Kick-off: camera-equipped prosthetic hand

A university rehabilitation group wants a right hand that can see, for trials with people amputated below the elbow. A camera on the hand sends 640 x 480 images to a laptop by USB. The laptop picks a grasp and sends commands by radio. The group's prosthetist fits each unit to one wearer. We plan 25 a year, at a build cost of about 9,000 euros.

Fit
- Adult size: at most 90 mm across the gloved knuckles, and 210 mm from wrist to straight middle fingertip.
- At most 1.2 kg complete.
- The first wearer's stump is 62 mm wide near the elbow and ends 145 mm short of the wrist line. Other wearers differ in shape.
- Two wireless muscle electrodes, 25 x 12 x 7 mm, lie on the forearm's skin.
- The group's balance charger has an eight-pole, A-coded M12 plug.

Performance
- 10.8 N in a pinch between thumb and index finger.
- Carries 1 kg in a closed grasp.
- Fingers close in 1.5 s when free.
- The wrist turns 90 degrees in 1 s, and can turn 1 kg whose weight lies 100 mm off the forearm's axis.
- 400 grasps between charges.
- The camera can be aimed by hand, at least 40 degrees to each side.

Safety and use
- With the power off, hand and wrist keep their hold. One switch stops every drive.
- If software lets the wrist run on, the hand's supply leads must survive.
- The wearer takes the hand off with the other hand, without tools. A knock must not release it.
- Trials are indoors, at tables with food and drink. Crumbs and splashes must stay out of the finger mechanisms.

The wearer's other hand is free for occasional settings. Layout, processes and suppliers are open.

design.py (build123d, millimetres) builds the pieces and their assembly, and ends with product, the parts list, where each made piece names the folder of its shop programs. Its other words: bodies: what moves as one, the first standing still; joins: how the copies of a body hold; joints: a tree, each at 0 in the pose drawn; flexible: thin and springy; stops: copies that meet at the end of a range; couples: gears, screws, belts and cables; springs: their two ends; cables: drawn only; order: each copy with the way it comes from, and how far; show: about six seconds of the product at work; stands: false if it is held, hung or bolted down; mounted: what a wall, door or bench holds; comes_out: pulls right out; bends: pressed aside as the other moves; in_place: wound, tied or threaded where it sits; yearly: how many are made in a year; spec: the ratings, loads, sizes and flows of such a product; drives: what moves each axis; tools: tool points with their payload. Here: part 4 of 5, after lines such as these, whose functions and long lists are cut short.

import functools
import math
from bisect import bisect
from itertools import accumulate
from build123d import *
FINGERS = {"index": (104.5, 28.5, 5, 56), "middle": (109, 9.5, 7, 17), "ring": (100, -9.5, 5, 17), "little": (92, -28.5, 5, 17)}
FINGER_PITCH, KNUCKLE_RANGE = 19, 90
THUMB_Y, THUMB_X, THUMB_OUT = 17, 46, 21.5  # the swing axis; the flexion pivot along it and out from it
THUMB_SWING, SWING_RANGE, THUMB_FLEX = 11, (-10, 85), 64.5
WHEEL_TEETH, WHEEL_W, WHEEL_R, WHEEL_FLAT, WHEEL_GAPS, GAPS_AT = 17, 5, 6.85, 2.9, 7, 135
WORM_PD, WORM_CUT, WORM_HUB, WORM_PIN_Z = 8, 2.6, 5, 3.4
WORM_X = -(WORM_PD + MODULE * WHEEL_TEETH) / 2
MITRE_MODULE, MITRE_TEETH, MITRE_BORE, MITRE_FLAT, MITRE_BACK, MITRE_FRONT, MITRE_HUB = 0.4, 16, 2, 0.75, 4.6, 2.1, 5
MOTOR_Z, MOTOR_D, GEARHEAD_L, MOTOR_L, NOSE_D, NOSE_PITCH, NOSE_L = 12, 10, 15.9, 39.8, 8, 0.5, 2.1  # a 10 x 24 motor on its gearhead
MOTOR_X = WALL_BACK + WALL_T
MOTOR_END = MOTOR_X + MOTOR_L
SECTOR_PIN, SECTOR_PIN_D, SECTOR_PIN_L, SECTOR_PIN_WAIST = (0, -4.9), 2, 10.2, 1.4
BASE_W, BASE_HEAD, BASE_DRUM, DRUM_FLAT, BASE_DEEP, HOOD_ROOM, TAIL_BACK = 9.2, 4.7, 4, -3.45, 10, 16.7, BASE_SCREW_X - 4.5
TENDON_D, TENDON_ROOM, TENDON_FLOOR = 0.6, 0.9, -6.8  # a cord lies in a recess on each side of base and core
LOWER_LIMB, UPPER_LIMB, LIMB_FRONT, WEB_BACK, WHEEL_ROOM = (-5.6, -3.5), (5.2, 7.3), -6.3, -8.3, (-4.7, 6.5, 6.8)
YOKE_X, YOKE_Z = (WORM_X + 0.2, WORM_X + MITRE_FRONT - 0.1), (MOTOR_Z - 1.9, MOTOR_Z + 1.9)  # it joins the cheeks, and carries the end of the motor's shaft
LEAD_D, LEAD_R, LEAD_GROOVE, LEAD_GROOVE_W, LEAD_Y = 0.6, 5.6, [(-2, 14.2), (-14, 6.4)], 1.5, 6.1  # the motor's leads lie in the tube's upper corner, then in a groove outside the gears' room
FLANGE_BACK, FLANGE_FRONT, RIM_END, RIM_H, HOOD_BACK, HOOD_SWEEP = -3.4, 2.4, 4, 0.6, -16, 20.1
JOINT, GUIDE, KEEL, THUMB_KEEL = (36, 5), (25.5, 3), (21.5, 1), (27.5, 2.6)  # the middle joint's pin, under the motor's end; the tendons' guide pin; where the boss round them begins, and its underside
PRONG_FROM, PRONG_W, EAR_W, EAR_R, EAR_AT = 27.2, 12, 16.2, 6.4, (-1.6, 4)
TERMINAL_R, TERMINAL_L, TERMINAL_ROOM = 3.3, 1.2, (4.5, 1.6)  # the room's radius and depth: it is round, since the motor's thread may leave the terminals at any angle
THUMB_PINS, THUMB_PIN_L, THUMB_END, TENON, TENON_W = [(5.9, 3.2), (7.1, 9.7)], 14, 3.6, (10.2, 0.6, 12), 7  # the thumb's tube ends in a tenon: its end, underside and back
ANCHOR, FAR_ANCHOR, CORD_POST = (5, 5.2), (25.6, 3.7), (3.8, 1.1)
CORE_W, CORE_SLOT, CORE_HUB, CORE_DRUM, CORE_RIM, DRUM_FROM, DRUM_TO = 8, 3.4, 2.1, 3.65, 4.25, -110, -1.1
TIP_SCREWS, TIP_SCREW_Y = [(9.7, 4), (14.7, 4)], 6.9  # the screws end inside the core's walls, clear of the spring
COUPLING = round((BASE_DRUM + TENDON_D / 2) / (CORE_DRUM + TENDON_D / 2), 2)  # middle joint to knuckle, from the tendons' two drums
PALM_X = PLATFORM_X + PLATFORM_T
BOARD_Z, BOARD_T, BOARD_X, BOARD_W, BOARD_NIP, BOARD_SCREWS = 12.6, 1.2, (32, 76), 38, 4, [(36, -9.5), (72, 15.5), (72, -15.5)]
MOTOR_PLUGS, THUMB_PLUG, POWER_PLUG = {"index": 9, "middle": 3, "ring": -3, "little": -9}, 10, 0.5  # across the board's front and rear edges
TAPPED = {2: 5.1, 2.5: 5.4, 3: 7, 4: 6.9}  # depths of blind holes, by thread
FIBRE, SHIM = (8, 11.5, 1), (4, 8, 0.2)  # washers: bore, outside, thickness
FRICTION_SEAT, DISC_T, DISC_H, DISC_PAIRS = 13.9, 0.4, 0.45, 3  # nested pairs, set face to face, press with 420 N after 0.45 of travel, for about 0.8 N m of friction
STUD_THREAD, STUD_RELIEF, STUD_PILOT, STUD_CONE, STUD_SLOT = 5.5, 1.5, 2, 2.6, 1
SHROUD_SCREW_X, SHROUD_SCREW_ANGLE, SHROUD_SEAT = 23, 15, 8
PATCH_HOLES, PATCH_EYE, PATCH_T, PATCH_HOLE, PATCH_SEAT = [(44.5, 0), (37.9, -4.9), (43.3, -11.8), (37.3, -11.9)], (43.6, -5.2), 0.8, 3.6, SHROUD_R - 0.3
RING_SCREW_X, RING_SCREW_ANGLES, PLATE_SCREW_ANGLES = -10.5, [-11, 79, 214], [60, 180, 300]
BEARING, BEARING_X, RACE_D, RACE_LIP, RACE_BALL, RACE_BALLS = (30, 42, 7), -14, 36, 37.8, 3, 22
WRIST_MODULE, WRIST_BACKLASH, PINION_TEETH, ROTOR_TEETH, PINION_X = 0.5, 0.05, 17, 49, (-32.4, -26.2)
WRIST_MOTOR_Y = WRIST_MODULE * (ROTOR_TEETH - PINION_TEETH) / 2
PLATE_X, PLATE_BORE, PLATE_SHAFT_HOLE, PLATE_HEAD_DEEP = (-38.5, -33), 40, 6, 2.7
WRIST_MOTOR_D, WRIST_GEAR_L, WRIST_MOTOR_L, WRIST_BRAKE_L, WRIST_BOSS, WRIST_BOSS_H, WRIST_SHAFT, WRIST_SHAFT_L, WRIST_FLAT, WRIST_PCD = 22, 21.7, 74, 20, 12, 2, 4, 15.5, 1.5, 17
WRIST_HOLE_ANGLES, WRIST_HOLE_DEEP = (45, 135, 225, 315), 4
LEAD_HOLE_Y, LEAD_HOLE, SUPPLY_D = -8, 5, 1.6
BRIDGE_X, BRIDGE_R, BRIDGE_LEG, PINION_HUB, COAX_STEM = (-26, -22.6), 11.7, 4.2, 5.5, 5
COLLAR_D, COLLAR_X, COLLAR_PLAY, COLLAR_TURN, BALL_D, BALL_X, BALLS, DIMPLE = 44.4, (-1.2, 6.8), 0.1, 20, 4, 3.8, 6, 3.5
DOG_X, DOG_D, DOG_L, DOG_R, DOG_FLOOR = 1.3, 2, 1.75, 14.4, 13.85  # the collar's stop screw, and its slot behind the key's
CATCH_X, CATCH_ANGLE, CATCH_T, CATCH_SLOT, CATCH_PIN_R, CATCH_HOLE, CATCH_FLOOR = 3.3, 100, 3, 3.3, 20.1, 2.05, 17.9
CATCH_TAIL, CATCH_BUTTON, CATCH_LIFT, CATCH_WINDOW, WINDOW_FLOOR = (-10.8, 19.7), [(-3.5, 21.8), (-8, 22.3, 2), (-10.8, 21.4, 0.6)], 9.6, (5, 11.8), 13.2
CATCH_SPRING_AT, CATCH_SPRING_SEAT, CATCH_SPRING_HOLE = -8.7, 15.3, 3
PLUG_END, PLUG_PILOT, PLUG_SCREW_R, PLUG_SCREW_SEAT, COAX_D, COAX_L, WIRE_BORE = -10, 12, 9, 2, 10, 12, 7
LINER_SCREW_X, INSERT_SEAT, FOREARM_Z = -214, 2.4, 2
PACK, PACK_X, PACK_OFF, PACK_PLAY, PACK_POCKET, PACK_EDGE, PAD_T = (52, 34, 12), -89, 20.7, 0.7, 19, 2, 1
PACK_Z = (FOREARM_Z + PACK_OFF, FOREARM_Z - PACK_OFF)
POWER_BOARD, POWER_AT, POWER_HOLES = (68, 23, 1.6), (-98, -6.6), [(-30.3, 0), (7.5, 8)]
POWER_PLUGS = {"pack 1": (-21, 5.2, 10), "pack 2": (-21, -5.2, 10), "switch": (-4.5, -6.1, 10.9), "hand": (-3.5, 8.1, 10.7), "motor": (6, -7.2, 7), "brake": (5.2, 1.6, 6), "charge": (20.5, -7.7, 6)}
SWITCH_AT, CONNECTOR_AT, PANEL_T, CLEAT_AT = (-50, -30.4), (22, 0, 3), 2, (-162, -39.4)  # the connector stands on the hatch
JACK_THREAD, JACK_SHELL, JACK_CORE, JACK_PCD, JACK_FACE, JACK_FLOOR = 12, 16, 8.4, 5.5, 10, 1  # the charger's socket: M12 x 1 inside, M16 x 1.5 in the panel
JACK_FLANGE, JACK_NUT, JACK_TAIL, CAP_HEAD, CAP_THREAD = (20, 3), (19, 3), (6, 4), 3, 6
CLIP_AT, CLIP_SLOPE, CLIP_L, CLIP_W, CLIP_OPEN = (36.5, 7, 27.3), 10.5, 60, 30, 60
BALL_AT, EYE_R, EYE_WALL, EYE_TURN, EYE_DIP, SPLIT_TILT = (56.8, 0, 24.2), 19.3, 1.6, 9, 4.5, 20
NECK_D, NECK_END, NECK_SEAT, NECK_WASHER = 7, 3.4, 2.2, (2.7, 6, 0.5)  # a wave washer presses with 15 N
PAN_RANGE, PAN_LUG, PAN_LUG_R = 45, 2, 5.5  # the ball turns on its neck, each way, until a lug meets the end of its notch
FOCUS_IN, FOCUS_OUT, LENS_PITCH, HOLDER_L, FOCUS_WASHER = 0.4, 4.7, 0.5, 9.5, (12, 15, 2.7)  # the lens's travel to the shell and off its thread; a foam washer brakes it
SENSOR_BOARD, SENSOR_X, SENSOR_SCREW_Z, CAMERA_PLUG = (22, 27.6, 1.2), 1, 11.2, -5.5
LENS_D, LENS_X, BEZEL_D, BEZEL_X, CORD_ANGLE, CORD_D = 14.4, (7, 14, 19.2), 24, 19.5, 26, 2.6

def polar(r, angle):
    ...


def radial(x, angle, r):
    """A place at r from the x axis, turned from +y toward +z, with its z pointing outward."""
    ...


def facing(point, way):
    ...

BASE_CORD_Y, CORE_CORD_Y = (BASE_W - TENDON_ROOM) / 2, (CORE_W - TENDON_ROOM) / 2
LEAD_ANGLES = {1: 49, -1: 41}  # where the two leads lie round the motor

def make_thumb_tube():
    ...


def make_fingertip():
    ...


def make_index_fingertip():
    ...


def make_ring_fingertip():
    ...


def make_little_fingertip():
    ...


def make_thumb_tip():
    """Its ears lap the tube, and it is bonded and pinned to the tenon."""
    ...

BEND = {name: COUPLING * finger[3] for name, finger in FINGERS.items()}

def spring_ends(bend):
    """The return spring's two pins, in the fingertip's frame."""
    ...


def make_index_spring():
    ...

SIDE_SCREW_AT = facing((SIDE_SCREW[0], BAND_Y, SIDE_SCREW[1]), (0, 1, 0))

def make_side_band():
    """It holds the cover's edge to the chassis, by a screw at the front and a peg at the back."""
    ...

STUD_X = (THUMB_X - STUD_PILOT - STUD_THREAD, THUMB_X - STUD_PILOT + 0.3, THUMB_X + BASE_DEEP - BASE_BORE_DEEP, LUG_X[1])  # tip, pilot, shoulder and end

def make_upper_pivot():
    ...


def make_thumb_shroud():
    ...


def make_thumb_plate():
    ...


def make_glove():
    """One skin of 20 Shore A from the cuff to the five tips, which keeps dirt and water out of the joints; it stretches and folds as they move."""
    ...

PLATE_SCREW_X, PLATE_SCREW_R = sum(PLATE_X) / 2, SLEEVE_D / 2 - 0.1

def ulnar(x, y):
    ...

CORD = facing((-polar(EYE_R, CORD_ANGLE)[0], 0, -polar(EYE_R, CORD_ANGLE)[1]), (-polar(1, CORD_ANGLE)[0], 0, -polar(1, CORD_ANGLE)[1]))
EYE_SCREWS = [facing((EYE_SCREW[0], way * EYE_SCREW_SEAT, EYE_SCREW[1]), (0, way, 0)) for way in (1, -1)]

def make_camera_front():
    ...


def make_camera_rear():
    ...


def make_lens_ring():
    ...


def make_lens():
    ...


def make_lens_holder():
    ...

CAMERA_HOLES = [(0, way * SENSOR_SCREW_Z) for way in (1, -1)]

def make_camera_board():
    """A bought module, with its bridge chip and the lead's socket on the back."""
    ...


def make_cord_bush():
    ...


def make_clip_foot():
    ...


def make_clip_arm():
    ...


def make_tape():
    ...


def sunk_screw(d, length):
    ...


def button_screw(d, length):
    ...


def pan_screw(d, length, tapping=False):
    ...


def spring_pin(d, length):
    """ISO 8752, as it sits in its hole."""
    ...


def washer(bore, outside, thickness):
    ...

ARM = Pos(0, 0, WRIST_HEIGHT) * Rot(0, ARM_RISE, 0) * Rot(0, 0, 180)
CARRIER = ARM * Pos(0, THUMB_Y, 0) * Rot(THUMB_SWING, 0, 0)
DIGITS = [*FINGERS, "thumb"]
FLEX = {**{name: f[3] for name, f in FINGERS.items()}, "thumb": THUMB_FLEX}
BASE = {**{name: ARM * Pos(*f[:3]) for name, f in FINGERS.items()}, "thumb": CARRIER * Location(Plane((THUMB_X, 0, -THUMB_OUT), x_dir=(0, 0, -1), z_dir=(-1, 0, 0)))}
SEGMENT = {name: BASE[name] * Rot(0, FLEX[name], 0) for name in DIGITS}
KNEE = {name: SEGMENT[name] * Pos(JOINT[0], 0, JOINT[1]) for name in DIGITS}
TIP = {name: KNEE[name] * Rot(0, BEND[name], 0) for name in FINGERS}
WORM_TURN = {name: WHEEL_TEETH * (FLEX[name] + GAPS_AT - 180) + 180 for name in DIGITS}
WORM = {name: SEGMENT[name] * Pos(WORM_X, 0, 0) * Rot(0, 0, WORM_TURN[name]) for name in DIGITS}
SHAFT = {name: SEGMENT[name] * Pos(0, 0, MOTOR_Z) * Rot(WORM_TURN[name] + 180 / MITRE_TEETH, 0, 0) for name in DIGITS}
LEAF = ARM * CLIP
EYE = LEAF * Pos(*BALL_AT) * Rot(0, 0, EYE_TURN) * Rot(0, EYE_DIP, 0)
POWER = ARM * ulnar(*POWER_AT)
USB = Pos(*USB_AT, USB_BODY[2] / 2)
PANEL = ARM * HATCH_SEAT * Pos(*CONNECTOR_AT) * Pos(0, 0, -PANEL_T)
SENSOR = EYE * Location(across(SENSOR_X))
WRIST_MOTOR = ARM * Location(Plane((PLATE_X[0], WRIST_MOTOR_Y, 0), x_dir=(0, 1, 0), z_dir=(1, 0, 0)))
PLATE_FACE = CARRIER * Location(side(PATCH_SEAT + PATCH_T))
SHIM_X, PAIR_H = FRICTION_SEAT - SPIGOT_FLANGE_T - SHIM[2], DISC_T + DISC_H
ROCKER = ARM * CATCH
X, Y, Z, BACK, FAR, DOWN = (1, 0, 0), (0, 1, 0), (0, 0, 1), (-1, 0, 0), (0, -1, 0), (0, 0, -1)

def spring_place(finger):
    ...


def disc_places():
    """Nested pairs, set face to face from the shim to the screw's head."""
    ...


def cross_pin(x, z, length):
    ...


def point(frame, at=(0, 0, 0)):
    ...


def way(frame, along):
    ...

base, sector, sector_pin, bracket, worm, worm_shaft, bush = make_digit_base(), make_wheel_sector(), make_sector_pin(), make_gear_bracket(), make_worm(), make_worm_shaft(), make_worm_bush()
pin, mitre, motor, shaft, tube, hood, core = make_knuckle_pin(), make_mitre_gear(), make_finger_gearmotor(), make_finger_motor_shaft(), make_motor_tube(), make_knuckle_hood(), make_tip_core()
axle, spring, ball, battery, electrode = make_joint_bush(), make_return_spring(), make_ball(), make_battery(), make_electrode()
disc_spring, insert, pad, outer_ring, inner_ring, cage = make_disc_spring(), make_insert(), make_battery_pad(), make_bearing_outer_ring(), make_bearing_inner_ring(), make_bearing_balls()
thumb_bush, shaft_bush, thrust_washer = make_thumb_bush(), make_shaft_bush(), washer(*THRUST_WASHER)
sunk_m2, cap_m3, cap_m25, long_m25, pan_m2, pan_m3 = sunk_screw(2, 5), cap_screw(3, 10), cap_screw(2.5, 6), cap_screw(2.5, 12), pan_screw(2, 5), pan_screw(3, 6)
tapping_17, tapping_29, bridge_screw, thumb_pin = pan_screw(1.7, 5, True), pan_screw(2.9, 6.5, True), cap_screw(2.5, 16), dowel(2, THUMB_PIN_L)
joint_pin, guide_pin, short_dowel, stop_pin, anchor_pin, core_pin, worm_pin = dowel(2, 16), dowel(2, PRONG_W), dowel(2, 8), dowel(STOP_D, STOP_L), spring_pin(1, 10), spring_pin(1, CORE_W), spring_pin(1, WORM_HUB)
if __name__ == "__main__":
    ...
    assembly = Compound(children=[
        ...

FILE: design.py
        CARRIER * facing((PALM_X, 0, 0), X) * washer(*FIBRE),  # Friction washer-1
        CARRIER * facing((SHIM_X, 0, 0), X) * washer(*SHIM),  # Shim-1
        *[CARRIER * at * disc_spring for at in disc_places()],  # Disc spring
        CARRIER * facing((SHIM_X - DISC_PAIRS * PAIR_H, 0, 0), BACK) * button_screw(4, 8),  # Friction screw-1
        CARRIER * make_upper_pivot(),  # Upper pivot-1
        CARRIER * make_thumb_shroud(),  # Thumb shroud-1
        CARRIER * radial(SHROUD_SCREW_X, SHROUD_SCREW_ANGLE, SHROUD_SEAT) * washer(3.2, 7, 0.5),  # Shroud washer-1
        CARRIER * radial(SHROUD_SCREW_X, SHROUD_SCREW_ANGLE, SHROUD_SEAT + 0.5) * button_screw(3, 6),  # Shroud screw-1
        PLATE_FACE * make_thumb_plate(),  # Thumb plate-1
        PLATE_FACE * facing((*PATCH_EYE, 0), DOWN) * pan_screw(1.7, 4, True),  # Plate screw-1
        *[BASE[d] * base for d in DIGITS],  # Digit base
        *[BASE[d] * sector for d in DIGITS],  # Wheel sector
        *[BASE[d] * cross_pin(*SECTOR_PIN, 0) * sector_pin for d in DIGITS],  # Sector pin
        *[SEGMENT[d] * bracket for d in DIGITS],  # Gear bracket
        *[SEGMENT[d] * facing((0, 0, 0), Y) * pin for d in DIGITS],  # Knuckle pin
        *[WORM[d] * worm for d in DIGITS],  # Worm
        *[WORM[d] * worm_shaft for d in DIGITS],  # Worm shaft
        *[WORM[d] * cross_pin(0, WORM_PIN_Z, WORM_HUB) * worm_pin for d in DIGITS],  # Worm pin
        *[SEGMENT[d] * facing((WORM_X, 0, z), along) * bush for d in DIGITS for z, along in ((UPPER_LIMB[0], Z), (LOWER_LIMB[1], DOWN))],  # Worm bush
        *[WORM[d] * Pos(0, 0, MOTOR_Z) * mitre for d in DIGITS],  # Mitre gear
        *[SHAFT[d] * Pos(WORM_X, 0, 0) * Rot(0, -90, 0) * mitre for d in DIGITS],  # Mitre gear
        *[SEGMENT[d] * Pos(MOTOR_X, 0, MOTOR_Z) * motor for d in DIGITS],  # Finger gearmotor
        *[SHAFT[d] * shaft for d in DIGITS],  # Finger motor shaft
        *[SHAFT[d] * facing((WORM_X + MITRE_BACK, 0, 0), X) * thrust_washer for d in DIGITS],  # Thrust washer
        *[SEGMENT[d] * facing((YOKE_X[0], 0, MOTOR_Z), X) * shaft_bush for d in DIGITS],  # Shaft bush
        *[SEGMENT[d] * tube for d in FINGERS],  # Motor tube
        SEGMENT["thumb"] * make_thumb_tube(),  # Thumb tube-1
        *[SEGMENT[d] * hood for d in DIGITS],  # Knuckle hood
        *[SEGMENT[d] * cross_pin(*GUIDE, PRONG_W) * guide_pin for d in FINGERS],  # Guide pin
        *[KNEE[d] * cross_pin(0, 0, 0) * axle for d in FINGERS],  # Joint bush
        *[KNEE[d] * cross_pin(0, 0, 16) * joint_pin for d in FINGERS],  # Joint pin
        *[KNEE["thumb"] * cross_pin(*at, THUMB_PIN_L) * thumb_pin for at in THUMB_PINS],  # Thumb pin
        *[KNEE[d] * cross_pin(*ANCHOR, 10) * anchor_pin for d in FINGERS],  # Anchor pin
        *[TIP[d] * core for d in FINGERS],  # Tip core
        *[TIP[d] * cross_pin(*FAR_ANCHOR, CORE_W) * core_pin for d in FINGERS],  # Core pin
        *[TIP[d] * cross_pin(*CORD_POST, CORE_W) * short_dowel for d in FINGERS],  # Cord post
        spring_place("index") * make_index_spring(),  # Index spring-1
        *[spring_place(d) * spring for d in DIGITS[1:4]],  # Return spring
        TIP["index"] * make_index_fingertip(),  # Index fingertip-1
        TIP["middle"] * make_fingertip(),  # Fingertip-1
        TIP["ring"] * make_ring_fingertip(),  # Ring fingertip-1
        TIP["little"] * make_little_fingertip(),  # Little fingertip-1
        KNEE["thumb"] * make_thumb_tip(),  # Thumb tip-1
        *[TIP[d] * facing((x, k * TIP_SCREW_Y, z), (0, k, 0)) * sunk_m2 for d in FINGERS for k in (1, -1) for x, z in TIP_SCREWS],  # Sunk screw
        ARM * make_side_band(),  # Side band-1
        ARM * SIDE_SCREW_AT * sunk_screw(2, 3),  # Band screw-1
        *[ARM * radial(PLATE_SCREW_X, a, PLATE_SCREW_R) * sunk_m2 for a in PLATE_SCREW_ANGLES],  # Sunk screw
        ARM * make_glove(),  # Glove-1
        ARM * make_tape(),  # Tape-1
        LEAF * make_clip_foot(),  # Clip foot-1
        LEAF * make_clip_arm(),  # Clip arm-1
        LEAF * facing((0, -CLIP_W / 2 + 0.5, 0), Y) * spring_pin(2, 28),  # Hinge pin-1
        LEAF * facing((BALL_AT[0], 0, NECK_SEAT), DOWN) * washer(*NECK_WASHER),  # Neck washer-1
        LEAF * facing((BALL_AT[0], 0, NECK_SEAT - NECK_WASHER[2]), DOWN) * pan_screw(2.2, 6.5, True),  # Neck screw-1
        EYE * make_camera_rear(),  # Camera rear-1
        EYE * make_camera_front(),  # Camera front-1
        *[EYE * at * tapping_17 for at in EYE_SCREWS],  # Camera screw
        *[SENSOR * facing((*at, 0), DOWN) * tapping_17 for at in CAMERA_HOLES],  # Camera screw
        SENSOR * make_camera_board(),  # Camera board-1
        EYE * make_lens_holder(),  # Lens holder-1
        EYE * facing(((SENSOR_X + SENSOR_BOARD[2] + HOLDER_L + LENS_X[1] - FOCUS_WASHER[2]) / 2, 0, 0), X) * washer(*FOCUS_WASHER),  # Focus washer-1
        EYE * make_lens(),  # Lens-1
        EYE * make_lens_ring(),  # Lens ring-1
        EYE * CORD * make_cord_bush(),  # Cord bush-1
    ])


def made(name, material, finish, *threads, **more):
    return {name: {"folder": name.lower().replace(" ", "_"), "material": material, "finish": finish, **({"threads": list(threads)} if threads else {}), **more}}


def bought(name, what, finish=None, material=None, grams=None, *threads, **more):
    sheet = {"finish": finish, "material": material, "grams": grams, "threads": list(threads)}
    return {name: {"bought": what, **{word: value for word, value in sheet.items() if value}, **more}}


def thread(male, d, pitch, start, end):
    return {"male": male, "d": d, "pitch": pitch, "from": list(start), "to": list(end)}


def copies(name, *numbers):
    return [f"{name}-{n}" for n in numbers]


def put(names, frame, along, travel):
    return {"put": [names] if isinstance(names, str) else names, "from": way(frame, along), "travel": travel}


def moves(frame, *steps):
    return [[round(v, 3) for v in (frame * Pos(*step)).position - frame.position] for step in steps]


def hinge(name, on, body, frame, at, axis, span=None, **more):
    return {"name": name, "type": "hinge", "on": on, "moves": body, "at": point(frame, at), "axis": way(frame, axis), **({"range": span} if span else {}), **more}


def cable(d, finish, *stations):
    """A station is a body, a frame, a point in it, and the way that the cable runs there; without one it runs from the station before to the next."""
    points = [Vector(point(frame, at)) for _, frame, at, *_ in stations]
    ways = [way(s[1], s[3]) if len(s) > 3 else [round(v, 6) for v in (points[min(k + 1, len(points) - 1)] - points[max(k - 1, 0)]).normalized()] for k, s in enumerate(stations)]
    return {"d": d, "finish": finish, "through": [[s[0], list(p), w] for s, p, w in zip(stations, points, ways)]}


NUMBER = {name: k + 1 for k, name in enumerate(DIGITS)}
TIPS = dict(zip(DIGITS, ["Index fingertip-1", "Fingertip-1", "Ring fingertip-1", "Little fingertip-1", "Thumb tip-1"]))
TUBES = dict(zip(DIGITS, [*copies("Motor tube", 1, 2, 3, 4), "Thumb tube-1"]))
SPRINGS = dict(zip(FINGERS, ["Index spring-1", *copies("Return spring", 1, 2, 3)]))
# No digit has an encoder: its motor runs until the current rises, on what it grips or on a stop
OPEN = {name: -FLEX[name] for name in DIGITS}
SPAN = {name: [OPEN[name], OPEN[name] + KNUCKLE_RANGE] for name in DIGITS}
FIRST = {"index": {"after": {"thumb knuckle": OPEN["thumb"]}}, "thumb": {"after": {"index knuckle": OPEN["index"]}}}  # in the pinch, each stands in the other's way
ROOT = {**{name: "hand" for name in FINGERS}, "thumb": "thumb carrier"}


def own(digit, *pieces):
    return [f"{piece}-{NUMBER[digit]}" for piece in pieces]


def worm_bushes(digit):
    return copies("Worm bush", 2 * NUMBER[digit] - 1, 2 * NUMBER[digit])


def tip_screws(finger):
    return copies("Sunk screw", *range(4 * NUMBER[finger] - 3, 4 * NUMBER[finger] + 1))


def motor_mitre(digit):
    return f"Mitre gear-{NUMBER[digit] + len(DIGITS)}"


def digit_bodies(d):
    segment = own(d, "Gear bracket", "Shaft bush", "Knuckle pin", "Finger gearmotor", "Knuckle hood") + [TUBES[d], *worm_bushes(d)]
    drive = {f"{d} worm": own(d, "Worm", "Worm shaft", "Worm pin", "Mitre gear"), f"{d} motor": [*own(d, "Finger motor shaft", "Thrust washer"), motor_mitre(d)]}
    if d == "thumb":
        return {d: segment + [TIPS[d], *copies("Thumb pin", 1, 2)], **drive}
    return {d: segment + own(d, "Anchor pin", "Guide pin", "Joint bush"), **drive, f"{d} tip": [*own(d, "Tip core", "Core pin", "Cord post", "Joint pin"), TIPS[d], SPRINGS[d], *tip_screws(d)]}


def digit_joins(d):
    """Metal seats are slip fits, filled with retaining compound: flats, pins and shoulders carry the loads. Nylon is bonded with epoxy."""
    bracket, (shaft,) = own(d, "Gear bracket"), own(d, "Finger motor shaft")
    bonded = [*([piece, *bracket] for piece in (*own(d, "Knuckle pin", "Shaft bush"), *worm_bushes(d), TUBES[d])), own(d, "Mitre gear", "Worm shaft"), [motor_mitre(d), shaft], own(d, "Sector pin", "Digit base"), own(d, "Sector pin", "Wheel sector")]
    tight = [own(d, "Worm pin", "Worm"), own(d, "Worm pin", "Worm shaft")]
    if d == "thumb":
        bonded += [[TIPS[d], TUBES[d]], *([pin, piece] for pin in copies("Thumb pin", 1, 2) for piece in (TIPS[d], TUBES[d]))]
    else:
        bonded += [[*own(d, "Joint pin"), TIPS[d]], own(d, "Guide pin", "Motor tube")]
        tight += [*(own(d, piece, "Motor tube") for piece in ("Anchor pin", "Joint bush")), own(d, "Core pin", "Tip core"), own(d, "Cord post", "Tip core")]
    return [*([*pair, "glue"] for pair in bonded), *([*pair, "press"] for pair in tight), [*own(d, "Knuckle hood"), *bracket, "snap"]]


def digit_joints(d):
    joints = [hinge(f"{d} knuckle", ROOT[d], d, BASE[d], (0, 0, 0), Y, SPAN[d], **FIRST.get(d, {})), hinge(f"{d} worm", d, f"{d} worm", SEGMENT[d], (WORM_X, 0, 0), Z), hinge(f"{d} motor", d, f"{d} motor", SEGMENT[d], (MOTOR_X, 0, MOTOR_Z), X)]
    return joints + ([hinge(f"{d} middle joint", d, f"{d} tip", KNEE[d], (0, 0, 0), Y, [round(COUPLING * a, 2) for a in SPAN[d]])] if d in FINGERS else [])


def digit_couples(d):
    couples = [{"follows": f"{d} worm", "drive": f"{d} knuckle", "ratio": WHEEL_TEETH, "between": own(d, "Worm", "Wheel sector")},
               {"follows": f"{d} motor", "drive": f"{d} worm", "ratio": 1, "between": [motor_mitre(d), *own(d, "Mitre gear")]}]
    return couples + ([{"follows": f"{d} middle joint", "drive": f"{d} knuckle", "ratio": COUPLING, "cable": True}] if d in FINGERS else [])


def digit_steps(d):
    at, one, open_side = SEGMENT[d], lambda piece: own(d, piece), Y if polar(1, WORM_TURN[d])[1] > 0 else FAR
    steps = [{"put": one("Gear bracket")}, *({"put": [bush], "path": moves(at, (0, 0, z), (-8, 0, 0))} for bush, z in zip(worm_bushes(d), (-2.6, 2.6))), put(one("Shaft bush"), at, BACK, 6),
             put(one("Worm"), at, BACK, 11), put(one("Mitre gear"), at, BACK, 9), put(one("Worm shaft"), at, DOWN, 18), put(one("Worm pin"), WORM[d], open_side, 12),
             {"group": f"{d} gearmotor", "steps": [{"put": own(d, "Finger gearmotor", "Finger motor shaft")}, put(one("Thrust washer"), at, BACK, 6), put(motor_mitre(d), at, BACK, 6)]}, put(f"@{d} gearmotor", at, X, 16),
             {"group": f"{d} base", "steps": [{"put": one("Digit base")}, put(one("Wheel sector"), BASE[d], Z, 13), put(one("Sector pin"), at, Y, 12)]}, {"put": [f"@{d} base"], "path": moves(at, (1.8, 0, 0), (0, 0, -22))},
             put(TUBES[d], at, X, 44), put(one("Knuckle pin"), at, Y, 18), put(one("Knuckle hood"), at, BACK, 14)]
    if d == "thumb":
        steps += [put(TIPS[d], at, X, 17), put(copies("Thumb pin", 1, 2), at, Y, 18)]
    else:
        steps += [put(own(d, "Anchor pin", "Guide pin"), at, Y, 14),
                  {"group": f"{d} core", "steps": [{"put": one("Tip core")}, put(own(d, "Core pin", "Cord post"), at, Y, 10)]}, put(f"@{d} core", at, (0.7, 0, -0.7), 14), put(one("Joint bush"), at, Y, 14),
                  put(SPRINGS[d], TIP[d], (0.7, 0, 0.7), 16), put(TIPS[d], TIP[d], X, 34), put(one("Joint pin"), at, Y, 18), put(tip_screws(d)[:2], at, Y, 7), put(tip_screws(d)[2:], at, FAR, 7)]
    return {"group": d, "steps": steps}


def outward(names, angles, travel):
    return [put(name, ARM, (0, *polar(1, a)), travel) for name, a in zip(names, angles)]


def tendon(d, k):
    """A braided cord with a spliced eye at each end, made to length on a jig and hooked on before the tube is pinned: from the sector's pin, over the base's drum and the guide pin, and round the core's drum to its post."""
    head, drum, guide, near, far = BASE_DRUM + TENDON_D / 2, CORE_DRUM + TENDON_D / 2, 1 + TENDON_D / 2, k * BASE_CORD_Y, k * CORE_CORD_Y
    wrap = lambda body, frame, y, r, a, turn: (body, frame, (polar(r, a)[0], y, polar(r, a)[1]), (polar(1, a + turn)[0], 0, polar(1, a + turn)[1]))
    last = math.degrees(math.asin(DRUM_TO / CORE_DRUM))
    return cable(TENDON_D, "white fibre", ("hand", BASE[d], (SECTOR_PIN[0] - 1, near, SECTOR_PIN[1] + 0.3), (-1, 0, 0.5)), *(wrap("hand", BASE[d], near, head, a, -90) for a in (225, 180, 135, 90)),
                 (d, SEGMENT[d], (0, near, head), X), (d, SEGMENT[d], (7, near, head), X), (d, SEGMENT[d], (GUIDE[0], far, GUIDE[1] + guide), X), wrap(d, KNEE[d], far, drum, DRUM_FROM, 90),
                 *(wrap(f"{d} tip", TIP[d], far, drum, a, 90) for a in ((DRUM_FROM + BEND[d] + last) / 2, last)), (f"{d} tip", TIP[d], (CORD_POST[0], far, CORD_POST[1] - 1), Z))


def motor_lead(d, k, finish):
    """From the terminal, back along the tube, down the bracket's groove and out of the hood; a loop above the board feeds the knuckle's whole stroke."""
    at, plug_z, ((x0, z0), (x1, z1)) = SEGMENT[d], BOARD_Z + BOARD_T + 1.5, LEAD_GROOVE
    round_motor = lambda x, r, a, *along: (d, at, (x, polar(r, a)[0], MOTOR_Z + polar(r, a)[1]), *along)
    groove = lambda share: (d, at, (x0 + (x1 - x0) * share - 0.18 * k, LEAD_Y, z0 + (z1 - z0) * share + 0.28 * k), (x1 - x0, 0, z1 - z0))
    inside = [round_motor(MOTOR_END + 0.6, TERMINAL_R, 45 + 12 * k, (0.4, 1, 1)), round_motor(MOTOR_END + 1.1, 4.7, 45 + 7 * k), *(round_motor(x, LEAD_R, LEAD_ANGLES[k], BACK) for x in (MOTOR_END - 0.5, 18, 2)),
              groove(0.05), groove(0.9), (d, at, (HOOD_BACK - 0.8, LEAD_Y, z1 - 0.6 + 0.33 * k), BACK)]
    if d == "thumb":
        swing, aside = lambda *station: ("thumb carrier", CARRIER, *station), 0.33 * k
        return cable(LEAD_D, finish, *inside, swing((27.4 - aside, -6.6, -16)), swing((30 - aside, -6.8, -10)), swing((33 - aside, -6.6, -3), (0.3, 0, 1)), swing((35 + aside, -10.5, 2.8), (0, -1, 0.3)),
                     ("hand", ARM, (40, 1 + aside, 3), X), ("hand", ARM, (48 + aside, -0.5, 6.5), Z), ("hand", ARM, (40, 0.5 + aside, 9.5), BACK), ("hand", ARM, (29, 3 + aside, 9.5), BACK),
                     ("hand", ARM, (24.5 - aside, 7, 12.5), (0, 0.7, 1)), ("hand", ARM, (BOARD_X[0], THUMB_PLUG + 0.5 * k, plug_z), X))
    x, y, z, flex = FINGERS[d]
    (back, lane, level), plug, hand = LEAD_LOOPS[d], MOTOR_PLUGS[d], lambda *station: ("hand", ARM, *station)
    over = [hand((x + polar(18.5, a)[0], y + LEAD_Y + 0.33 * k, z + polar(18.5, a)[1])) for a in (130,) if flex > 45]
    return cable(LEAD_D, finish, *inside, *over, hand((x - 21, y + LEAD_Y + 0.33 * k, level), BACK), hand((back + 5, lane + 0.33 * k, level), BACK), hand((back + 0.33 * k, (lane + plug) / 2, level - 1)),
                 hand((back + 7, plug + 0.5 * k, 19.8), X), hand((BOARD_X[1] + 2, plug + 0.5 * k, 19.8), X), hand((BOARD_X[1] + 4.3, plug + 0.5 * k, 17.5), DOWN), hand((BOARD_X[1] + 1, plug + 0.5 * k, plug_z), BACK))


def arm(*station):
    return ("forearm", ARM, *station)


def power_plug(name, dx=0, dy=0):
    """The lead comes down on its plug from the hatch's side."""
    x, y, height = POWER_PLUGS[name]
    return ("forearm", POWER, (x + dx, y + dy, POWER_BOARD[2] + height), DOWN)


def pack_lead(name, z, d, dx, dy, finish):
    end, up = PACK_X - PACK[0], math.copysign(1, z)
    return cable(d, finish, arm((end, -9 - 1.3 * dx, z + dy), BACK), arm((end - 5, -15 - 1.3 * dx, z - 3 * up + dy)), arm((end + 4, -21.5 - 0.6 * dx, FOREARM_Z + 10 * up + dy), X),
                 arm((POWER_AT[0] + POWER_PLUGS[name][0] - 5, -23.5 - 0.6 * dx, FOREARM_Z + POWER_PLUGS[name][1] + dy), X), power_plug(name, dx, dy))

def forearm_leads(k, finish):
    """One core of each pair: the batteries, the switch, the hand's supply on both sides of the coaxial contact, and the wrist motor."""
    aside, motor_end = 0.85 * k, PLATE_X[0] - WRIST_MOTOR_L - 2.5
    packs = [pack_lead(name, z, SUPPLY_D, 1.5 * k, -1.5, finish) for name, z in zip(("pack 1", "pack 2"), PACK_Z)]
    switch = cable(SUPPLY_D, "red pvc", arm((SWITCH_AT[0] - 2.4, SWITCH_AT[1] + 19, FOREARM_Z + 3.5 * k), BACK), arm((-68, -18, -5 + aside)), arm((-86, -23, -8.5 + aside), BACK), arm((-97, -24.5, -6 + aside), BACK), power_plug("switch", 2 * k))
    supply = cable(SUPPLY_D, finish, arm((BRIDGE_X[0] - 2, -0.75, aside), FAR), arm((-28.6, -4, aside), FAR), arm((PLATE_X[1], LEAD_HOLE_Y, aside), BACK), arm((PLATE_X[0] - 1, LEAD_HOLE_Y, aside), BACK), arm((-46, -6, 6 + 1.3 * k)),
                   arm((-58, -10, 12.5 + aside)), arm((-76, -20, 12 + aside)), arm((-95, -24.5, 10.5 + aside), BACK), power_plug("hand", 2.5 * k))
    hand = cable(SUPPLY_D, finish, ("hand", ARM, (PLUG_END + COAX_L + 1.5, 1.2 * k, 0), X), ("hand", ARM, (PALM_X + 1, 1.2 * k, 0), X), ("hand", ARM, (23, k - 1, 7.5), (0.15, 0, 1)), ("hand", ARM, (BOARD_X[0], POWER_PLUG + k, BOARD_Z + BOARD_T + 1.2), X))
    motor = cable(1, finish, arm((motor_end, WRIST_MOTOR_Y - 0.5 + 1.5 * k, -4), BACK), arm((-119 - 0.6 * k, 2, -9)), arm((-116 - 0.6 * k, -7.4, -11.2), FAR), arm((-109, -16 - 0.6 * k, -10.2)), arm((-97, -19.5 - 0.6 * k, -8.5)), power_plug("motor", 1.25 * k))
    return [*packs, switch, supply, hand, motor]


def charge_lead(k):
    """A four-core ribbon for each pack, from the panel socket, in a loop that lets the hatch come off."""
    return cable(1, "grey pvc", ("forearm", PANEL, (1.7 * k, 0, -sum(JACK_TAIL)), DOWN), arm((-81, -16.5, FOREARM_Z + 0.6 * k), X), arm((-66, -22 - 0.6 * k, 4), X), arm((-62 + 0.6 * k, -22, -3), DOWN), arm((-70, -20 - 0.6 * k, -6.2), BACK), power_plug("charge", 4 * k))


# Supply. Two 7.4 V 1.3 Ah packs feed one rail, each through a 7 A fuse and an ideal diode, so that neither can charge the other. The power switch follows: it stops every drive, and the wrist's brake falls in. No two kinds of lead have the same plug.
# Charging: poles, cell tap and thermistor of each pack come out, fused, on the sunk sleeves of the capped panel socket, for a two-channel balance charger; 1.3 A each.
# Hand: 7.4 V, 4.7 A at most, through a 5 A fuse and the coaxial contact to the hand board, on 20 AWG leads and a 6.5 A plug. Five MOSFET H-bridges run the motors, each on two leads. The processor reads each
# motor's current from a shunt, holds it to 0.93 A by the pulse width, and switches off 0.2 s after a stall. If a processor hangs, its watchdog resets it, and the bridges' pull-downs switch every motor off.
# Wrist: 7.4 V, 2 A at most, through a 2.5 A fuse, from an H-bridge on the power board, by two leads. A transistor lifts the brake, 0.25 A; its two wires and the encoder's four share one cable.
# The wrist turns without end. The processor stores the encoder's count, which the brake keeps true while the power is off, and turns back the way it came, so that the camera's lead unwinds.
# Logic: 3.3 V, 50 mA on each board, for its processor and radio; both take their commands by radio from the laptop, which reads the electrodes' radios. Camera: 5 V, 0.15 A from the laptop, on its USB lead, which is drawn short.
LEAD_LOOPS = {"index": (70, 17, 23), "middle": (62, 12, 22.8), "ring": (60, 1.5, 22.6), "little": (58, -16, 21.5)}  # where each pair turns back, its lane and its height
CLEAT = ARM * ulnar(*CLEAT_AT)
CABLES = [
    *[tendon(d, k) for d in FINGERS for k in (1, -1)],
    *[motor_lead(d, k, finish) for d in DIGITS for k, finish in ((1, "red pvc"), (-1, "black pvc"))],
    *forearm_leads(1, "red pvc"), *forearm_leads(-1, "black pvc"),
    *[pack_lead(name, z, 1, 1.5 * k, 1.5, finish) for name, z in zip(("pack 1", "pack 2"), PACK_Z) for k, finish in ((1, "yellow pvc"), (-1, "white pvc"))],
    *[charge_lead(k) for k in (1, -1)],
    cable(1, "grey pvc", arm((PLATE_X[0] - WRIST_MOTOR_L, WRIST_MOTOR_Y, 5), BACK), arm((-117, 3, 11)), arm((-114, -7.4, 15.1), FAR), arm((-111, -15, 11)), arm((-107, -19, 3.5)), arm((-97, -18.5, 2.4), X), power_plug("brake")),
    cable(CORD_D, "white pvc", ("camera", EYE, (SENSOR_X - 3, 0, CAMERA_PLUG), BACK), ("camera", EYE * CORD, (0, 0, -3.2), Z), ("camera", EYE * CORD, (0, 0, 3), Z), ("clip", ARM, (56, -2, 43), (-1, -0.55, -0.5)),
          ("hand", ARM, (31, -13, 28), (-1, -0.3, -0.75)), ("hand", ARM, (14, -27, 17), (-1, -1, -0.5)), arm((-20, -60, 12)), arm((-85, -82, 4)), ("forearm", CLEAT, (8, 0, 0), BACK), ("forearm", CLEAT, (-8, 0, 0), BACK),
          arm((-200, -56, -6)), ("forearm", USB, (-6, 0, 0), X)),
]

ALU, BRONZE, STAINLESS, NYLON, ANODISED = "aluminium 7075-T6", "phosphor bronze", "stainless steel 303", "PA12", "anodised aluminium"
SLATE, IVORY, BLACK = "#4a4c58 plastic", "#ece8dc plastic", "#1b1917 black anodised"
FINGER_MOTOR = "coreless gear motor 10 mm, 6 V, 6 ohm, 4.6 mN m/A, 15000 rpm at most, planetary gearbox 64:1 for 0.2 N m, output ball bearing for 30 N radial, M8 x 0.5 nose, 2 mm shaft with a flat and a 1.5 mm end"
WRIST_GEARMOTOR = "planetary gear motor 22 mm with spring-applied brake and encoder, 7.4 V, 90 rpm, 0.25 N m, 0.8 N m peak, ball-bearing output for 70 N radial"
CAMERA_MODULE = "USB camera module, 640 x 480, 5 V 0.15 A, with its M12 x 0.5 lens holder"
WRIST_BEARING, COAX = "thin section bearing 30 x 42 x 7, radial, 2.9 kN", "coaxial wrist contact (slip ring), 2 poles, 5 A"
DISCS = copies("Disc spring", *range(1, 2 * DISC_PAIRS + 1))
CLOSED = {f"{d} knuckle": 70 - FLEX[d] for d in FINGERS}
PADS = {"index": (TIP["index"], (34, 0, -2.6)), **{d: (TIP[d], (34, 0, -4.5)) for d in DIGITS[1:3]}, "little": (TIP["little"], (30, 0, -3.1)), "thumb": (KNEE["thumb"], (34, 0, 1.2))}
PAN, FOCUS = [way * PAN_RANGE - EYE_TURN for way in (-1, 1)], [round(360 * travel / LENS_PITCH) for travel in (-FOCUS_IN, FOCUS_OUT)]
KEY_GRIP = (45, 75, 86)  # thumb's swing, index finger and thumb, when the pad lies on the finger's side
OPENED = {**{f"{d} knuckle": OPEN[d] for d in FINGERS}, "thumb knuckle": 15 - THUMB_FLEX}

product = {
    "name": "Camera-equipped prosthetic hand",
    "yearly": 25,  # a research and trial device
    "pieces": {
        **made("Digit base", ALU, ANODISED), **made("Wheel sector", BRONZE, "bronze"), **made("Sector pin", STAINLESS, "stainless steel"), **made("Gear bracket", ALU, ANODISED),
        **made("Worm", "stainless steel 420", "polished steel"), **made("Worm shaft", "stainless steel 420", "ground steel"), **made("Worm bush", BRONZE, "bronze"), **made("Shaft bush", BRONZE, "bronze"),
        **made("Knuckle pin", STAINLESS, "stainless steel"), **made("Tip core", ALU, ANODISED), **made("Joint bush", BRONZE, "bronze"),
        **made("Motor tube", NYLON, SLATE), **made("Thumb tube", NYLON, SLATE), **made("Knuckle hood", NYLON, SLATE),
        **made("Index fingertip", NYLON, SLATE), **made("Fingertip", NYLON, SLATE), **made("Ring fingertip", NYLON, SLATE), **made("Little fingertip", NYLON, SLATE), **made("Thumb tip", NYLON, SLATE),
        **made("Return spring", "spring steel", "steel"), **made("Index spring", "spring steel", "steel"),
        **made("Glove", "silicone", "clear"),
        **made("Chassis", ALU, "aluminium"), **made("Platform", ALU, "aluminium"), **made("Fairing", NYLON, "#bdbb55 plastic"), **made("Palm cover", NYLON, "#85817e plastic"), **made("Side band", NYLON, "#b3abad plastic"),
        **made("Thumb carrier", ALU, ANODISED, thread(False, 3, 0.5, (THUMB_X - STUD_PILOT, 0, 0), (THUMB_X - STUD_PILOT - TAPPED[3], 0, 0))), **made("Thumb bush", BRONZE, "bronze"),
        **made("Upper pivot", STAINLESS, "stainless steel", thread(True, 3, 0.5, (STUD_X[1] - STUD_RELIEF, 0, 0), (STUD_X[0], 0, 0))), **made("Thumb shroud", NYLON, "#62636e plastic"),
        **made("Thumb plate", "aluminium 5052-H32", "aluminium"),
        **made("Wrist ring", "aluminium 6061-T6", "polished aluminium"), **made("Rotor", ALU, ANODISED), **made("Lock collar", "aluminium 6061-T6", BLACK), **made("Wrist plug", ALU, ANODISED),
        **made("Collar catch", ALU, BLACK), **made("Catch spring", "stainless steel 304", "stainless steel"),
        **made("Motor plate", "aluminium 6061-T6", "aluminium"), **made("Wrist pinion", "alloy steel 42CrMo4", "steel"), **made("Pinion bridge", BRONZE, "bronze"),
        **made("Outer socket", NYLON, "#17161a gloss paint"), **made("Hatch", NYLON, "#17161a gloss paint"), **made("Inner socket", NYLON, "#d8d2c4 plastic"),
        **made("Camera front", NYLON, "#1287bd gloss paint"), **made("Camera rear", NYLON, IVORY), **made("Lens ring", NYLON, IVORY), **made("Clip foot", NYLON, IVORY), **made("Clip arm", NYLON, IVORY),
        **made("Hand board", "FR4", "green"), **made("Power board", "FR4", "green"),
        **bought("Finger gearmotor", FINGER_MOTOR, "steel", "steel", 17, thread(True, NOSE_D, NOSE_PITCH, (0, 0, 0), (-NOSE_L, 0, 0))), **bought("Finger motor shaft", FINGER_MOTOR, "steel", "steel", 0.3),
        **bought("Mitre gear", "mitre gear module 0.4, 16 teeth, bore 2 with flat, hardened steel", "steel", "steel", 0.35), **bought("Thrust washer", "shim washer 2.1 x 4 x 0.15, phosphor bronze", "bronze", BRONZE, 0.01),
        **bought("Wrist gearmotor", WRIST_GEARMOTOR, "steel", "steel", 105, *[thread(False, 2.5, 0.45, (*polar(WRIST_PCD / 2, a), 0), (*polar(WRIST_PCD / 2, a), -WRIST_HOLE_DEEP)) for a in WRIST_HOLE_ANGLES]),
        **bought("Wrist motor shaft", WRIST_GEARMOTOR, "steel", "steel", 2),
        **bought("Bearing outer ring", WRIST_BEARING, "ground steel", "bearing steel", 12), **bought("Bearing inner ring", WRIST_BEARING, "ground steel", "bearing steel", 10.2),
        **bought("Bearing balls", WRIST_BEARING, "brass", "steel balls in a brass cage", 2.8),
        **bought("Circlip", "shaft circlip DIN 471 30 x 1.5, groove 28.6 x 1.6", "blackened steel", "spring steel", 3.3, flexible=True),
        **bought("Coaxial plug", COAX, "brass", "brass and plastic", 4), **bought("Coaxial bush", COAX, "black plastic", "brass and plastic", 2),
        **bought("Collar screw", "set screw with dog point ISO 4028 M3 x 8, with a thread-locking patch", "stainless steel", "stainless steel", 0.3, thread(True, 3, 0.5, (0, 0, 0), (0, 0, DOG_L - 8))),
        **bought("Battery", "lithium polymer pack 2S, 7.4 V 1.3 Ah 6 C, 52 x 34 x 12, with protection board and thermistor", "blue plastic", "lithium polymer cells", 48),
        **bought("Electrode", "wireless EMG electrode with its own cell, 25 x 12 x 7", "dark grey plastic", "plastic", 4),
        **bought("Power switch", "round rocker switch, hole 20, on-off, 10 A 12 V", "black plastic", "nylon", 5),
        **bought("Connector", "sealed panel socket M12 A with a short body, 8 female contacts, rear mount, 30 V, 2 A", "nickel", "zinc alloy and PA66", 13,
                 thread(True, JACK_SHELL, 1.5, (0, 0, 0), (0, 0, JACK_FACE)), thread(False, JACK_THREAD, 1, (0, 0, JACK_FACE), (0, 0, JACK_FLOOR))),
        **bought("Connector nut", "panel nut M16 x 1.5", "nickel", "brass, nickel plated", 2.8, thread(False, JACK_SHELL, 1.5, (0, 0, PANEL_T), (0, 0, PANEL_T + JACK_NUT[1]))),
        **bought("Connector cap", "knurled sealing cap M12 x 1, IP67", "black plastic", "PA6", 1, thread(True, JACK_THREAD, 1, (0, 0, JACK_FACE), (0, 0, JACK_FACE - CAP_THREAD))),
        **bought("USB plug", "USB type A plug, moulded on the camera's lead", "white plastic", "PVC and steel", 6),
        **bought("Lens", "board camera lens M12 x 0.5, f 4 mm", "black plastic", "plastic and glass", 3, thread(True, 12, 0.5, (LENS_X[0], 0, 0), (LENS_X[1], 0, 0))),
        **bought("Camera board", CAMERA_MODULE, "green", "FR4", 2.2),
        **bought("Lens holder", CAMERA_MODULE, "black plastic", "ABS", 0.6, thread(False, 12, 0.5, (SENSOR_X + SENSOR_BOARD[2] + 3, 0, 0), (SENSOR_X + SENSOR_BOARD[2] + HOLDER_L, 0, 0))),
        **bought("Cord bush", "strain relief bush for a 2.6 mm lead", "white rubber", "rubber", 0.1),
        **bought("Tape", "self-adhesive hook-and-loop tape, 30 mm", "black fabric", "fabric", 1.8),
        **bought("Disc spring", "disc spring DIN 2093 A, 8 x 4.2 x 0.4, 210 N", "blackened steel", "spring steel 51CrV4", 0.11, flexible=True),
        **bought("Friction washer", "vulcanised fibre washer DIN 7603 A, 8 x 11.5 x 1", "#8a3a2c plastic", "vulcanised fibre", 0.07), **bought("Shim", "shim ring DIN 988, 4 x 8 x 0.2, hardened", "steel", "hardened steel", 0.06),
        **bought("Battery pad", "self-adhesive foam tape, 15 x 1", "grey foam", "foam", 0.1),
        **bought("Ball", "BALL 4"), **bought("Insert", "INSERT M3x4"), **bought("Shroud washer", "NYLON M3", "white plastic"),
        **bought("Neck washer", "wave spring washer 2.7 x 6 x 0.1, 0.9 high, 15 N at 0.5", "stainless steel", "stainless spring steel 301", 0.02, flexible=True),
        **bought("Focus washer", "foam washer 12 x 15 x 3", "black foam", "foam", 0.02),
        **bought("Palm grommet", "silicone sleeving 7.3 x 5.5, 7 long", "black rubber", "silicone", 0.15), **bought("Wrist grommet", "silicone sleeving 5.3 x 3.5, 7 long", "black rubber", "silicone", 0.1),
        **{name: {"bought": f"ISO2338 {size}"} for name, size in (("Dowel", "2x8"), ("Cord post", "2x8"), ("Catch pin", "2x8"), ("Guide pin", "2x12"), ("Joint pin", "2x16"), ("Thumb pin", "2x14"), ("Stop pin", "2.5x8"), ("Key pin", "2.5x8"))},
        **{name: {"bought": f"slotted spring pin ISO 8752 {size}, heavy duty", "material": "spring steel", "finish": "steel", "grams": grams, "flexible": True}
           for name, size, grams in (("Worm pin", "1 x 5", 0.02), ("Core pin", "1 x 8", 0.03), ("Anchor pin", "1 x 10", 0.04), ("Hinge pin", "2 x 28", 0.41))},
        **{name: {"bought": size, "finish": "stainless steel"} for name, size in {
            "Bridge screw": "ISO4762 M2.5x16", "Motor screw": "ISO4762 M2.5x6", "Cover screw": "ISO4762 M2.5x6", "Plug screw": "ISO4762 M2.5x12", "Base screw": "ISO4762 M3x10", "Sunk screw": "ISO10642 M2x5",
            "Band screw": "ISO10642 M2x3", "Board screw": "ISO7045 M2x5", "Ring screw": "ISO7045 M3x6", "Shroud screw": "ISO7380 M3x6", "Friction screw": "ISO7380 M4x8",
            "Camera screw": "TAPPING 1.7x5", "Plate screw": "TAPPING 1.7x4", "Neck screw": "TAPPING 2.2x6.5", "Socket screw": "TAPPING 2.9x6.5"}.items()},
    },
    "bodies": {
        "forearm": ["Outer socket-1"],
        "wrist motor": ["Wrist motor shaft-1", "Wrist pinion-1"],
        "hand": [*(f"{piece}-1" for piece in ("Rotor", "Circlip", "Wrist plug", "Key pin", "Stop pin", "Coaxial bush", "Platform", "Chassis", "Hand board", "Fairing", "Palm cover", "Glove", "Friction washer", "Palm grommet", "Tape", "Clip foot", "Hinge pin")),
                 *(copy for piece in ("Bearing inner ring", "Bearing balls", "Thumb bush", "Dowel") for copy in copies(piece, 1, 2)), *copies("Ball", *range(1, BALLS + 1)), *copies("Plug screw", 1, 2, 3),
                 *copies("Base screw", 1, 2, 3, 4, 5, 6), *copies("Board screw", 1, 2, 3), *copies("Cover screw", 1, 2, 3, 4, 5), "Side band-1", "Band screw-1", *(copy for d in FINGERS for copy in own(d, "Digit base", "Wheel sector", "Sector pin"))],
        "collar": ["Lock collar-1", "Collar screw-1", "Catch pin-1", "Catch spring-1"], "catch": ["Collar catch-1"],
        "thumb carrier": [*(f"{piece}-1" for piece in ("Thumb carrier", "Upper pivot", "Friction screw", "Shim", "Thumb shroud", "Shroud washer", "Shroud screw", "Thumb plate", "Plate screw")), *DISCS, *own("thumb", "Digit base", "Wheel sector", "Sector pin")],
        **{name: members for d in DIGITS for name, members in digit_bodies(d).items()},
        "clip": ["Clip arm-1"], "lens": ["Lens-1", "Lens ring-1"],
        "camera": [*(f"{piece}-1" for piece in ("Neck screw", "Neck washer", "Camera rear", "Camera front", "Camera board", "Lens holder", "Focus washer", "Cord bush")), *copies("Camera screw", 1, 2, 3, 4)],
    },
    "joins": [
        *(join for d in DIGITS for join in digit_joins(d)),
        *([f"Bearing outer ring-{k}", "Wrist ring-1", "press"] for k in (1, 2)), *([f"Bearing inner ring-{k}", "Rotor-1", "press"] for k in (1, 2)), ["Circlip-1", "Rotor-1", "snap"],
        *([*pair, "glue"] for pair in (("Wrist pinion-1", "Wrist motor shaft-1"), ("Thumb bush-1", "Platform-1"), ("Thumb bush-2", "Chassis-1"), ("Coaxial plug-1", "Pinion bridge-1"), ("Coaxial bush-1", "Wrist plug-1"))),  # retaining compound
        *([copy, "Platform-1", "press"] for copy in ("Dowel-1", "Dowel-2", "Stop pin-1", "Palm grommet-1")), *([copy, "Motor plate-1", "press"] for copy in ("Dowel-3", "Dowel-4", "Wrist grommet-1")),
        ["Key pin-1", "Wrist plug-1", "press"], ["Catch pin-1", "Lock collar-1", "press"],
        ["Friction screw-1", "Thumb carrier-1", "glue"],  # threadlocker, once the friction is set
        ["Thumb plate-1", "Thumb shroud-1", "glue"], ["Hinge pin-1", "Clip foot-1", "press"], ["Lens holder-1", "Camera board-1", "glue"], ["Lens ring-1", "Lens-1", "glue"], ["Cord bush-1", "Camera rear-1", "snap"],
        ["Glove-1", "Platform-1", "press"],
        ["Tape-1", "Fairing-1", "glue"], ["Clip foot-1", "Tape-1", "glue"],  # the tape is two halves, which hook into each other and peel apart
        *([f"Battery pad-{k}", other, how] for k in (1, 2) for other, how in ((f"Battery-{k}", "glue"), ("Outer socket-1", "press"))),
        *([f"Insert-{k}", f"{'Inner' if k < 3 else 'Outer'} socket-1", "press"] for k in (1, 2, 3, 4)),  # knurled, and melted in
        *([f"Electrode-{k}", "Inner socket-1", "glue"] for k in (1, 2)),
        ["Power switch-1", "Outer socket-1", "snap"],
    ],
    "joints": [
        hinge("wrist", "forearm", "hand", ARM, (BEARING_X - BEARING[2], 0, 0), X),  # it turns without end
        hinge("wrist motor", "forearm", "wrist motor", WRIST_MOTOR, (0, 0, 0), Z),
        hinge("thumb swing", "hand", "thumb carrier", CARRIER, (PALM_X, 0, 0), X, [a - THUMB_SWING for a in SWING_RANGE], holds_by=["Friction washer-1", "Thumb carrier-1"]),
        hinge("hand lock", "hand", "collar", ARM, (CATCH_X, 0, 0), X, [-COLLAR_TURN, 0], holds_by=["Collar catch-1", "Rotor-1"], after={"catch": CATCH_LIFT}),
        hinge("catch", "collar", "catch", ROCKER, (0, CATCH_PIN_R, 0), Z, [0, CATCH_LIFT]),
        *(joint for d in DIGITS for joint in digit_joints(d)),
        hinge("camera tilt", "hand", "clip", LEAF, (0, 0, 0), FAR, [0, CLIP_OPEN], holds_by=["Hinge pin-1", "Clip arm-1"]),
        hinge("camera pan", "clip", "camera", LEAF, (BALL_AT[0], 0, NECK_END), Z, PAN, holds_by=["Neck washer-1", "Clip arm-1"]),
        {**hinge("focus", "camera", "lens", EYE, (LENS_X[0], 0, 0), X, FOCUS, holds_by=["Focus washer-1", "Lens-1"]), "type": "screw", "pitch": LENS_PITCH, "comes_out": True},
    ],
    "stops": [*({"joint": "thumb swing", "at": a - THUMB_SWING, "between": ["Thumb carrier-1", "Stop pin-1"]} for a in SWING_RANGE),
              *({"joint": "hand lock", "at": a, "between": ["Collar screw-1", "Rotor-1"]} for a in (-COLLAR_TURN, 0)),
              *({"joint": "catch", "at": a, "between": ["Collar catch-1", "Lock collar-1"]} for a in (0, CATCH_LIFT)),
              *({"joint": f"{d} knuckle", "at": a, "between": [piece, *own(d, "Digit base")]} for d in DIGITS for a, piece in zip(SPAN[d], (*own(d, "Gear bracket"), TUBES[d]))),
              *({"joint": "camera tilt", "at": a, "between": ["Clip arm-1", "Clip foot-1"]} for a in (0, CLIP_OPEN)),
              *({"joint": "camera pan", "at": a, "between": ["Camera rear-1", "Clip arm-1"]} for a in PAN),
              {"joint": "focus", "at": FOCUS[0], "between": ["Lens ring-1", "Camera front-1"]}],
    "couples": [{"follows": "wrist motor", "drive": "wrist", "ratio": ROTOR_TEETH / PINION_TEETH, "between": ["Wrist pinion-1", "Rotor-1"]}, *(couple for d in DIGITS for couple in digit_couples(d))],
    # Digits: 1.55 mN m steady and 3.95 mN m at 0.93 A, times 64 x 17, at 23 % (gearhead 70 %, mitres 95 %, greased worm with its thrust faces 35 %); 14500 rpm with no load.
    # Wrist: 0.25 N m steady and 0.7 at 2 A from the gearbox, times 49 / 17, at 85 %; the brake holds more than that.
    "drives": [{"joint": "wrist", "by": ["Wrist gearmotor-1", "Wrist motor shaft-1"], "rated": 0.61, "peak": 1.7, "speed": 180, "brake": True},
               *({"joint": f"{d} knuckle", "by": own(d, "Finger gearmotor", "Finger motor shaft"), "rated": 0.38, "peak": 0.98, "speed": 80} for d in DIGITS)],
    "tools": [{"on": TIPS[d], "at": point(frame, at), "payload_kg": 0.2} for d, (frame, at) in PADS.items()],
    "springs": [*({"copy": SPRINGS[d], "from": [d, point(TIP[d], spring_ends(BEND[d])[0])], "to": [f"{d} tip", point(TIP[d], spring_ends(BEND[d])[1])]} for d in FINGERS),
                {"copy": "Catch spring-1", "from": ["collar", point(ROCKER, (CATCH_SPRING_AT, CATCH_SPRING_SEAT, 0))], "to": ["catch", point(ROCKER, (CATCH_SPRING_AT, CATCH_TAIL[1], 0))]}],
    # Each digit, and the thumb's base, presses the thin glove aside as it moves; the pieces inside do so through their covers
    "bends": [["Glove-1", copy] for copy in ("Thumb shroud-1", "Thumb plate-1", "Plate screw-1", "Shroud screw-1", *own("thumb", "Digit base", "Wheel sector", "Sector pin"),
                                             *(copy for d in DIGITS for members in digit_bodies(d).values() for copy in members))],
    "cables": CABLES,
    "order": [
        {"put": ["Platform-1"]}, put("Thumb bush-1", ARM, BACK, 10), put(["Dowel-1", "Dowel-2", "Stop pin-1"], ARM, X, 7), put("Palm grommet-1", ARM, X, 8), put("Friction washer-1", ARM, X, 4),
        {"group": "swing", "steps": [{"put": ["Thumb carrier-1"]}, put("Thumb shroud-1", CARRIER, X, 32), put("Shroud washer-1", CARRIER, (0, *polar(1, SHROUD_SCREW_ANGLE)), 5), put("Shroud screw-1", CARRIER, (0, *polar(1, SHROUD_SCREW_ANGLE)), 9),
                                     put("Thumb plate-1", CARRIER, Y, 4), put("Plate screw-1", CARRIER, Y, 6), digit_steps("thumb"), put("@thumb", CARRIER, DOWN, 32), put("Upper pivot-1", CARRIER, X, 26)]},
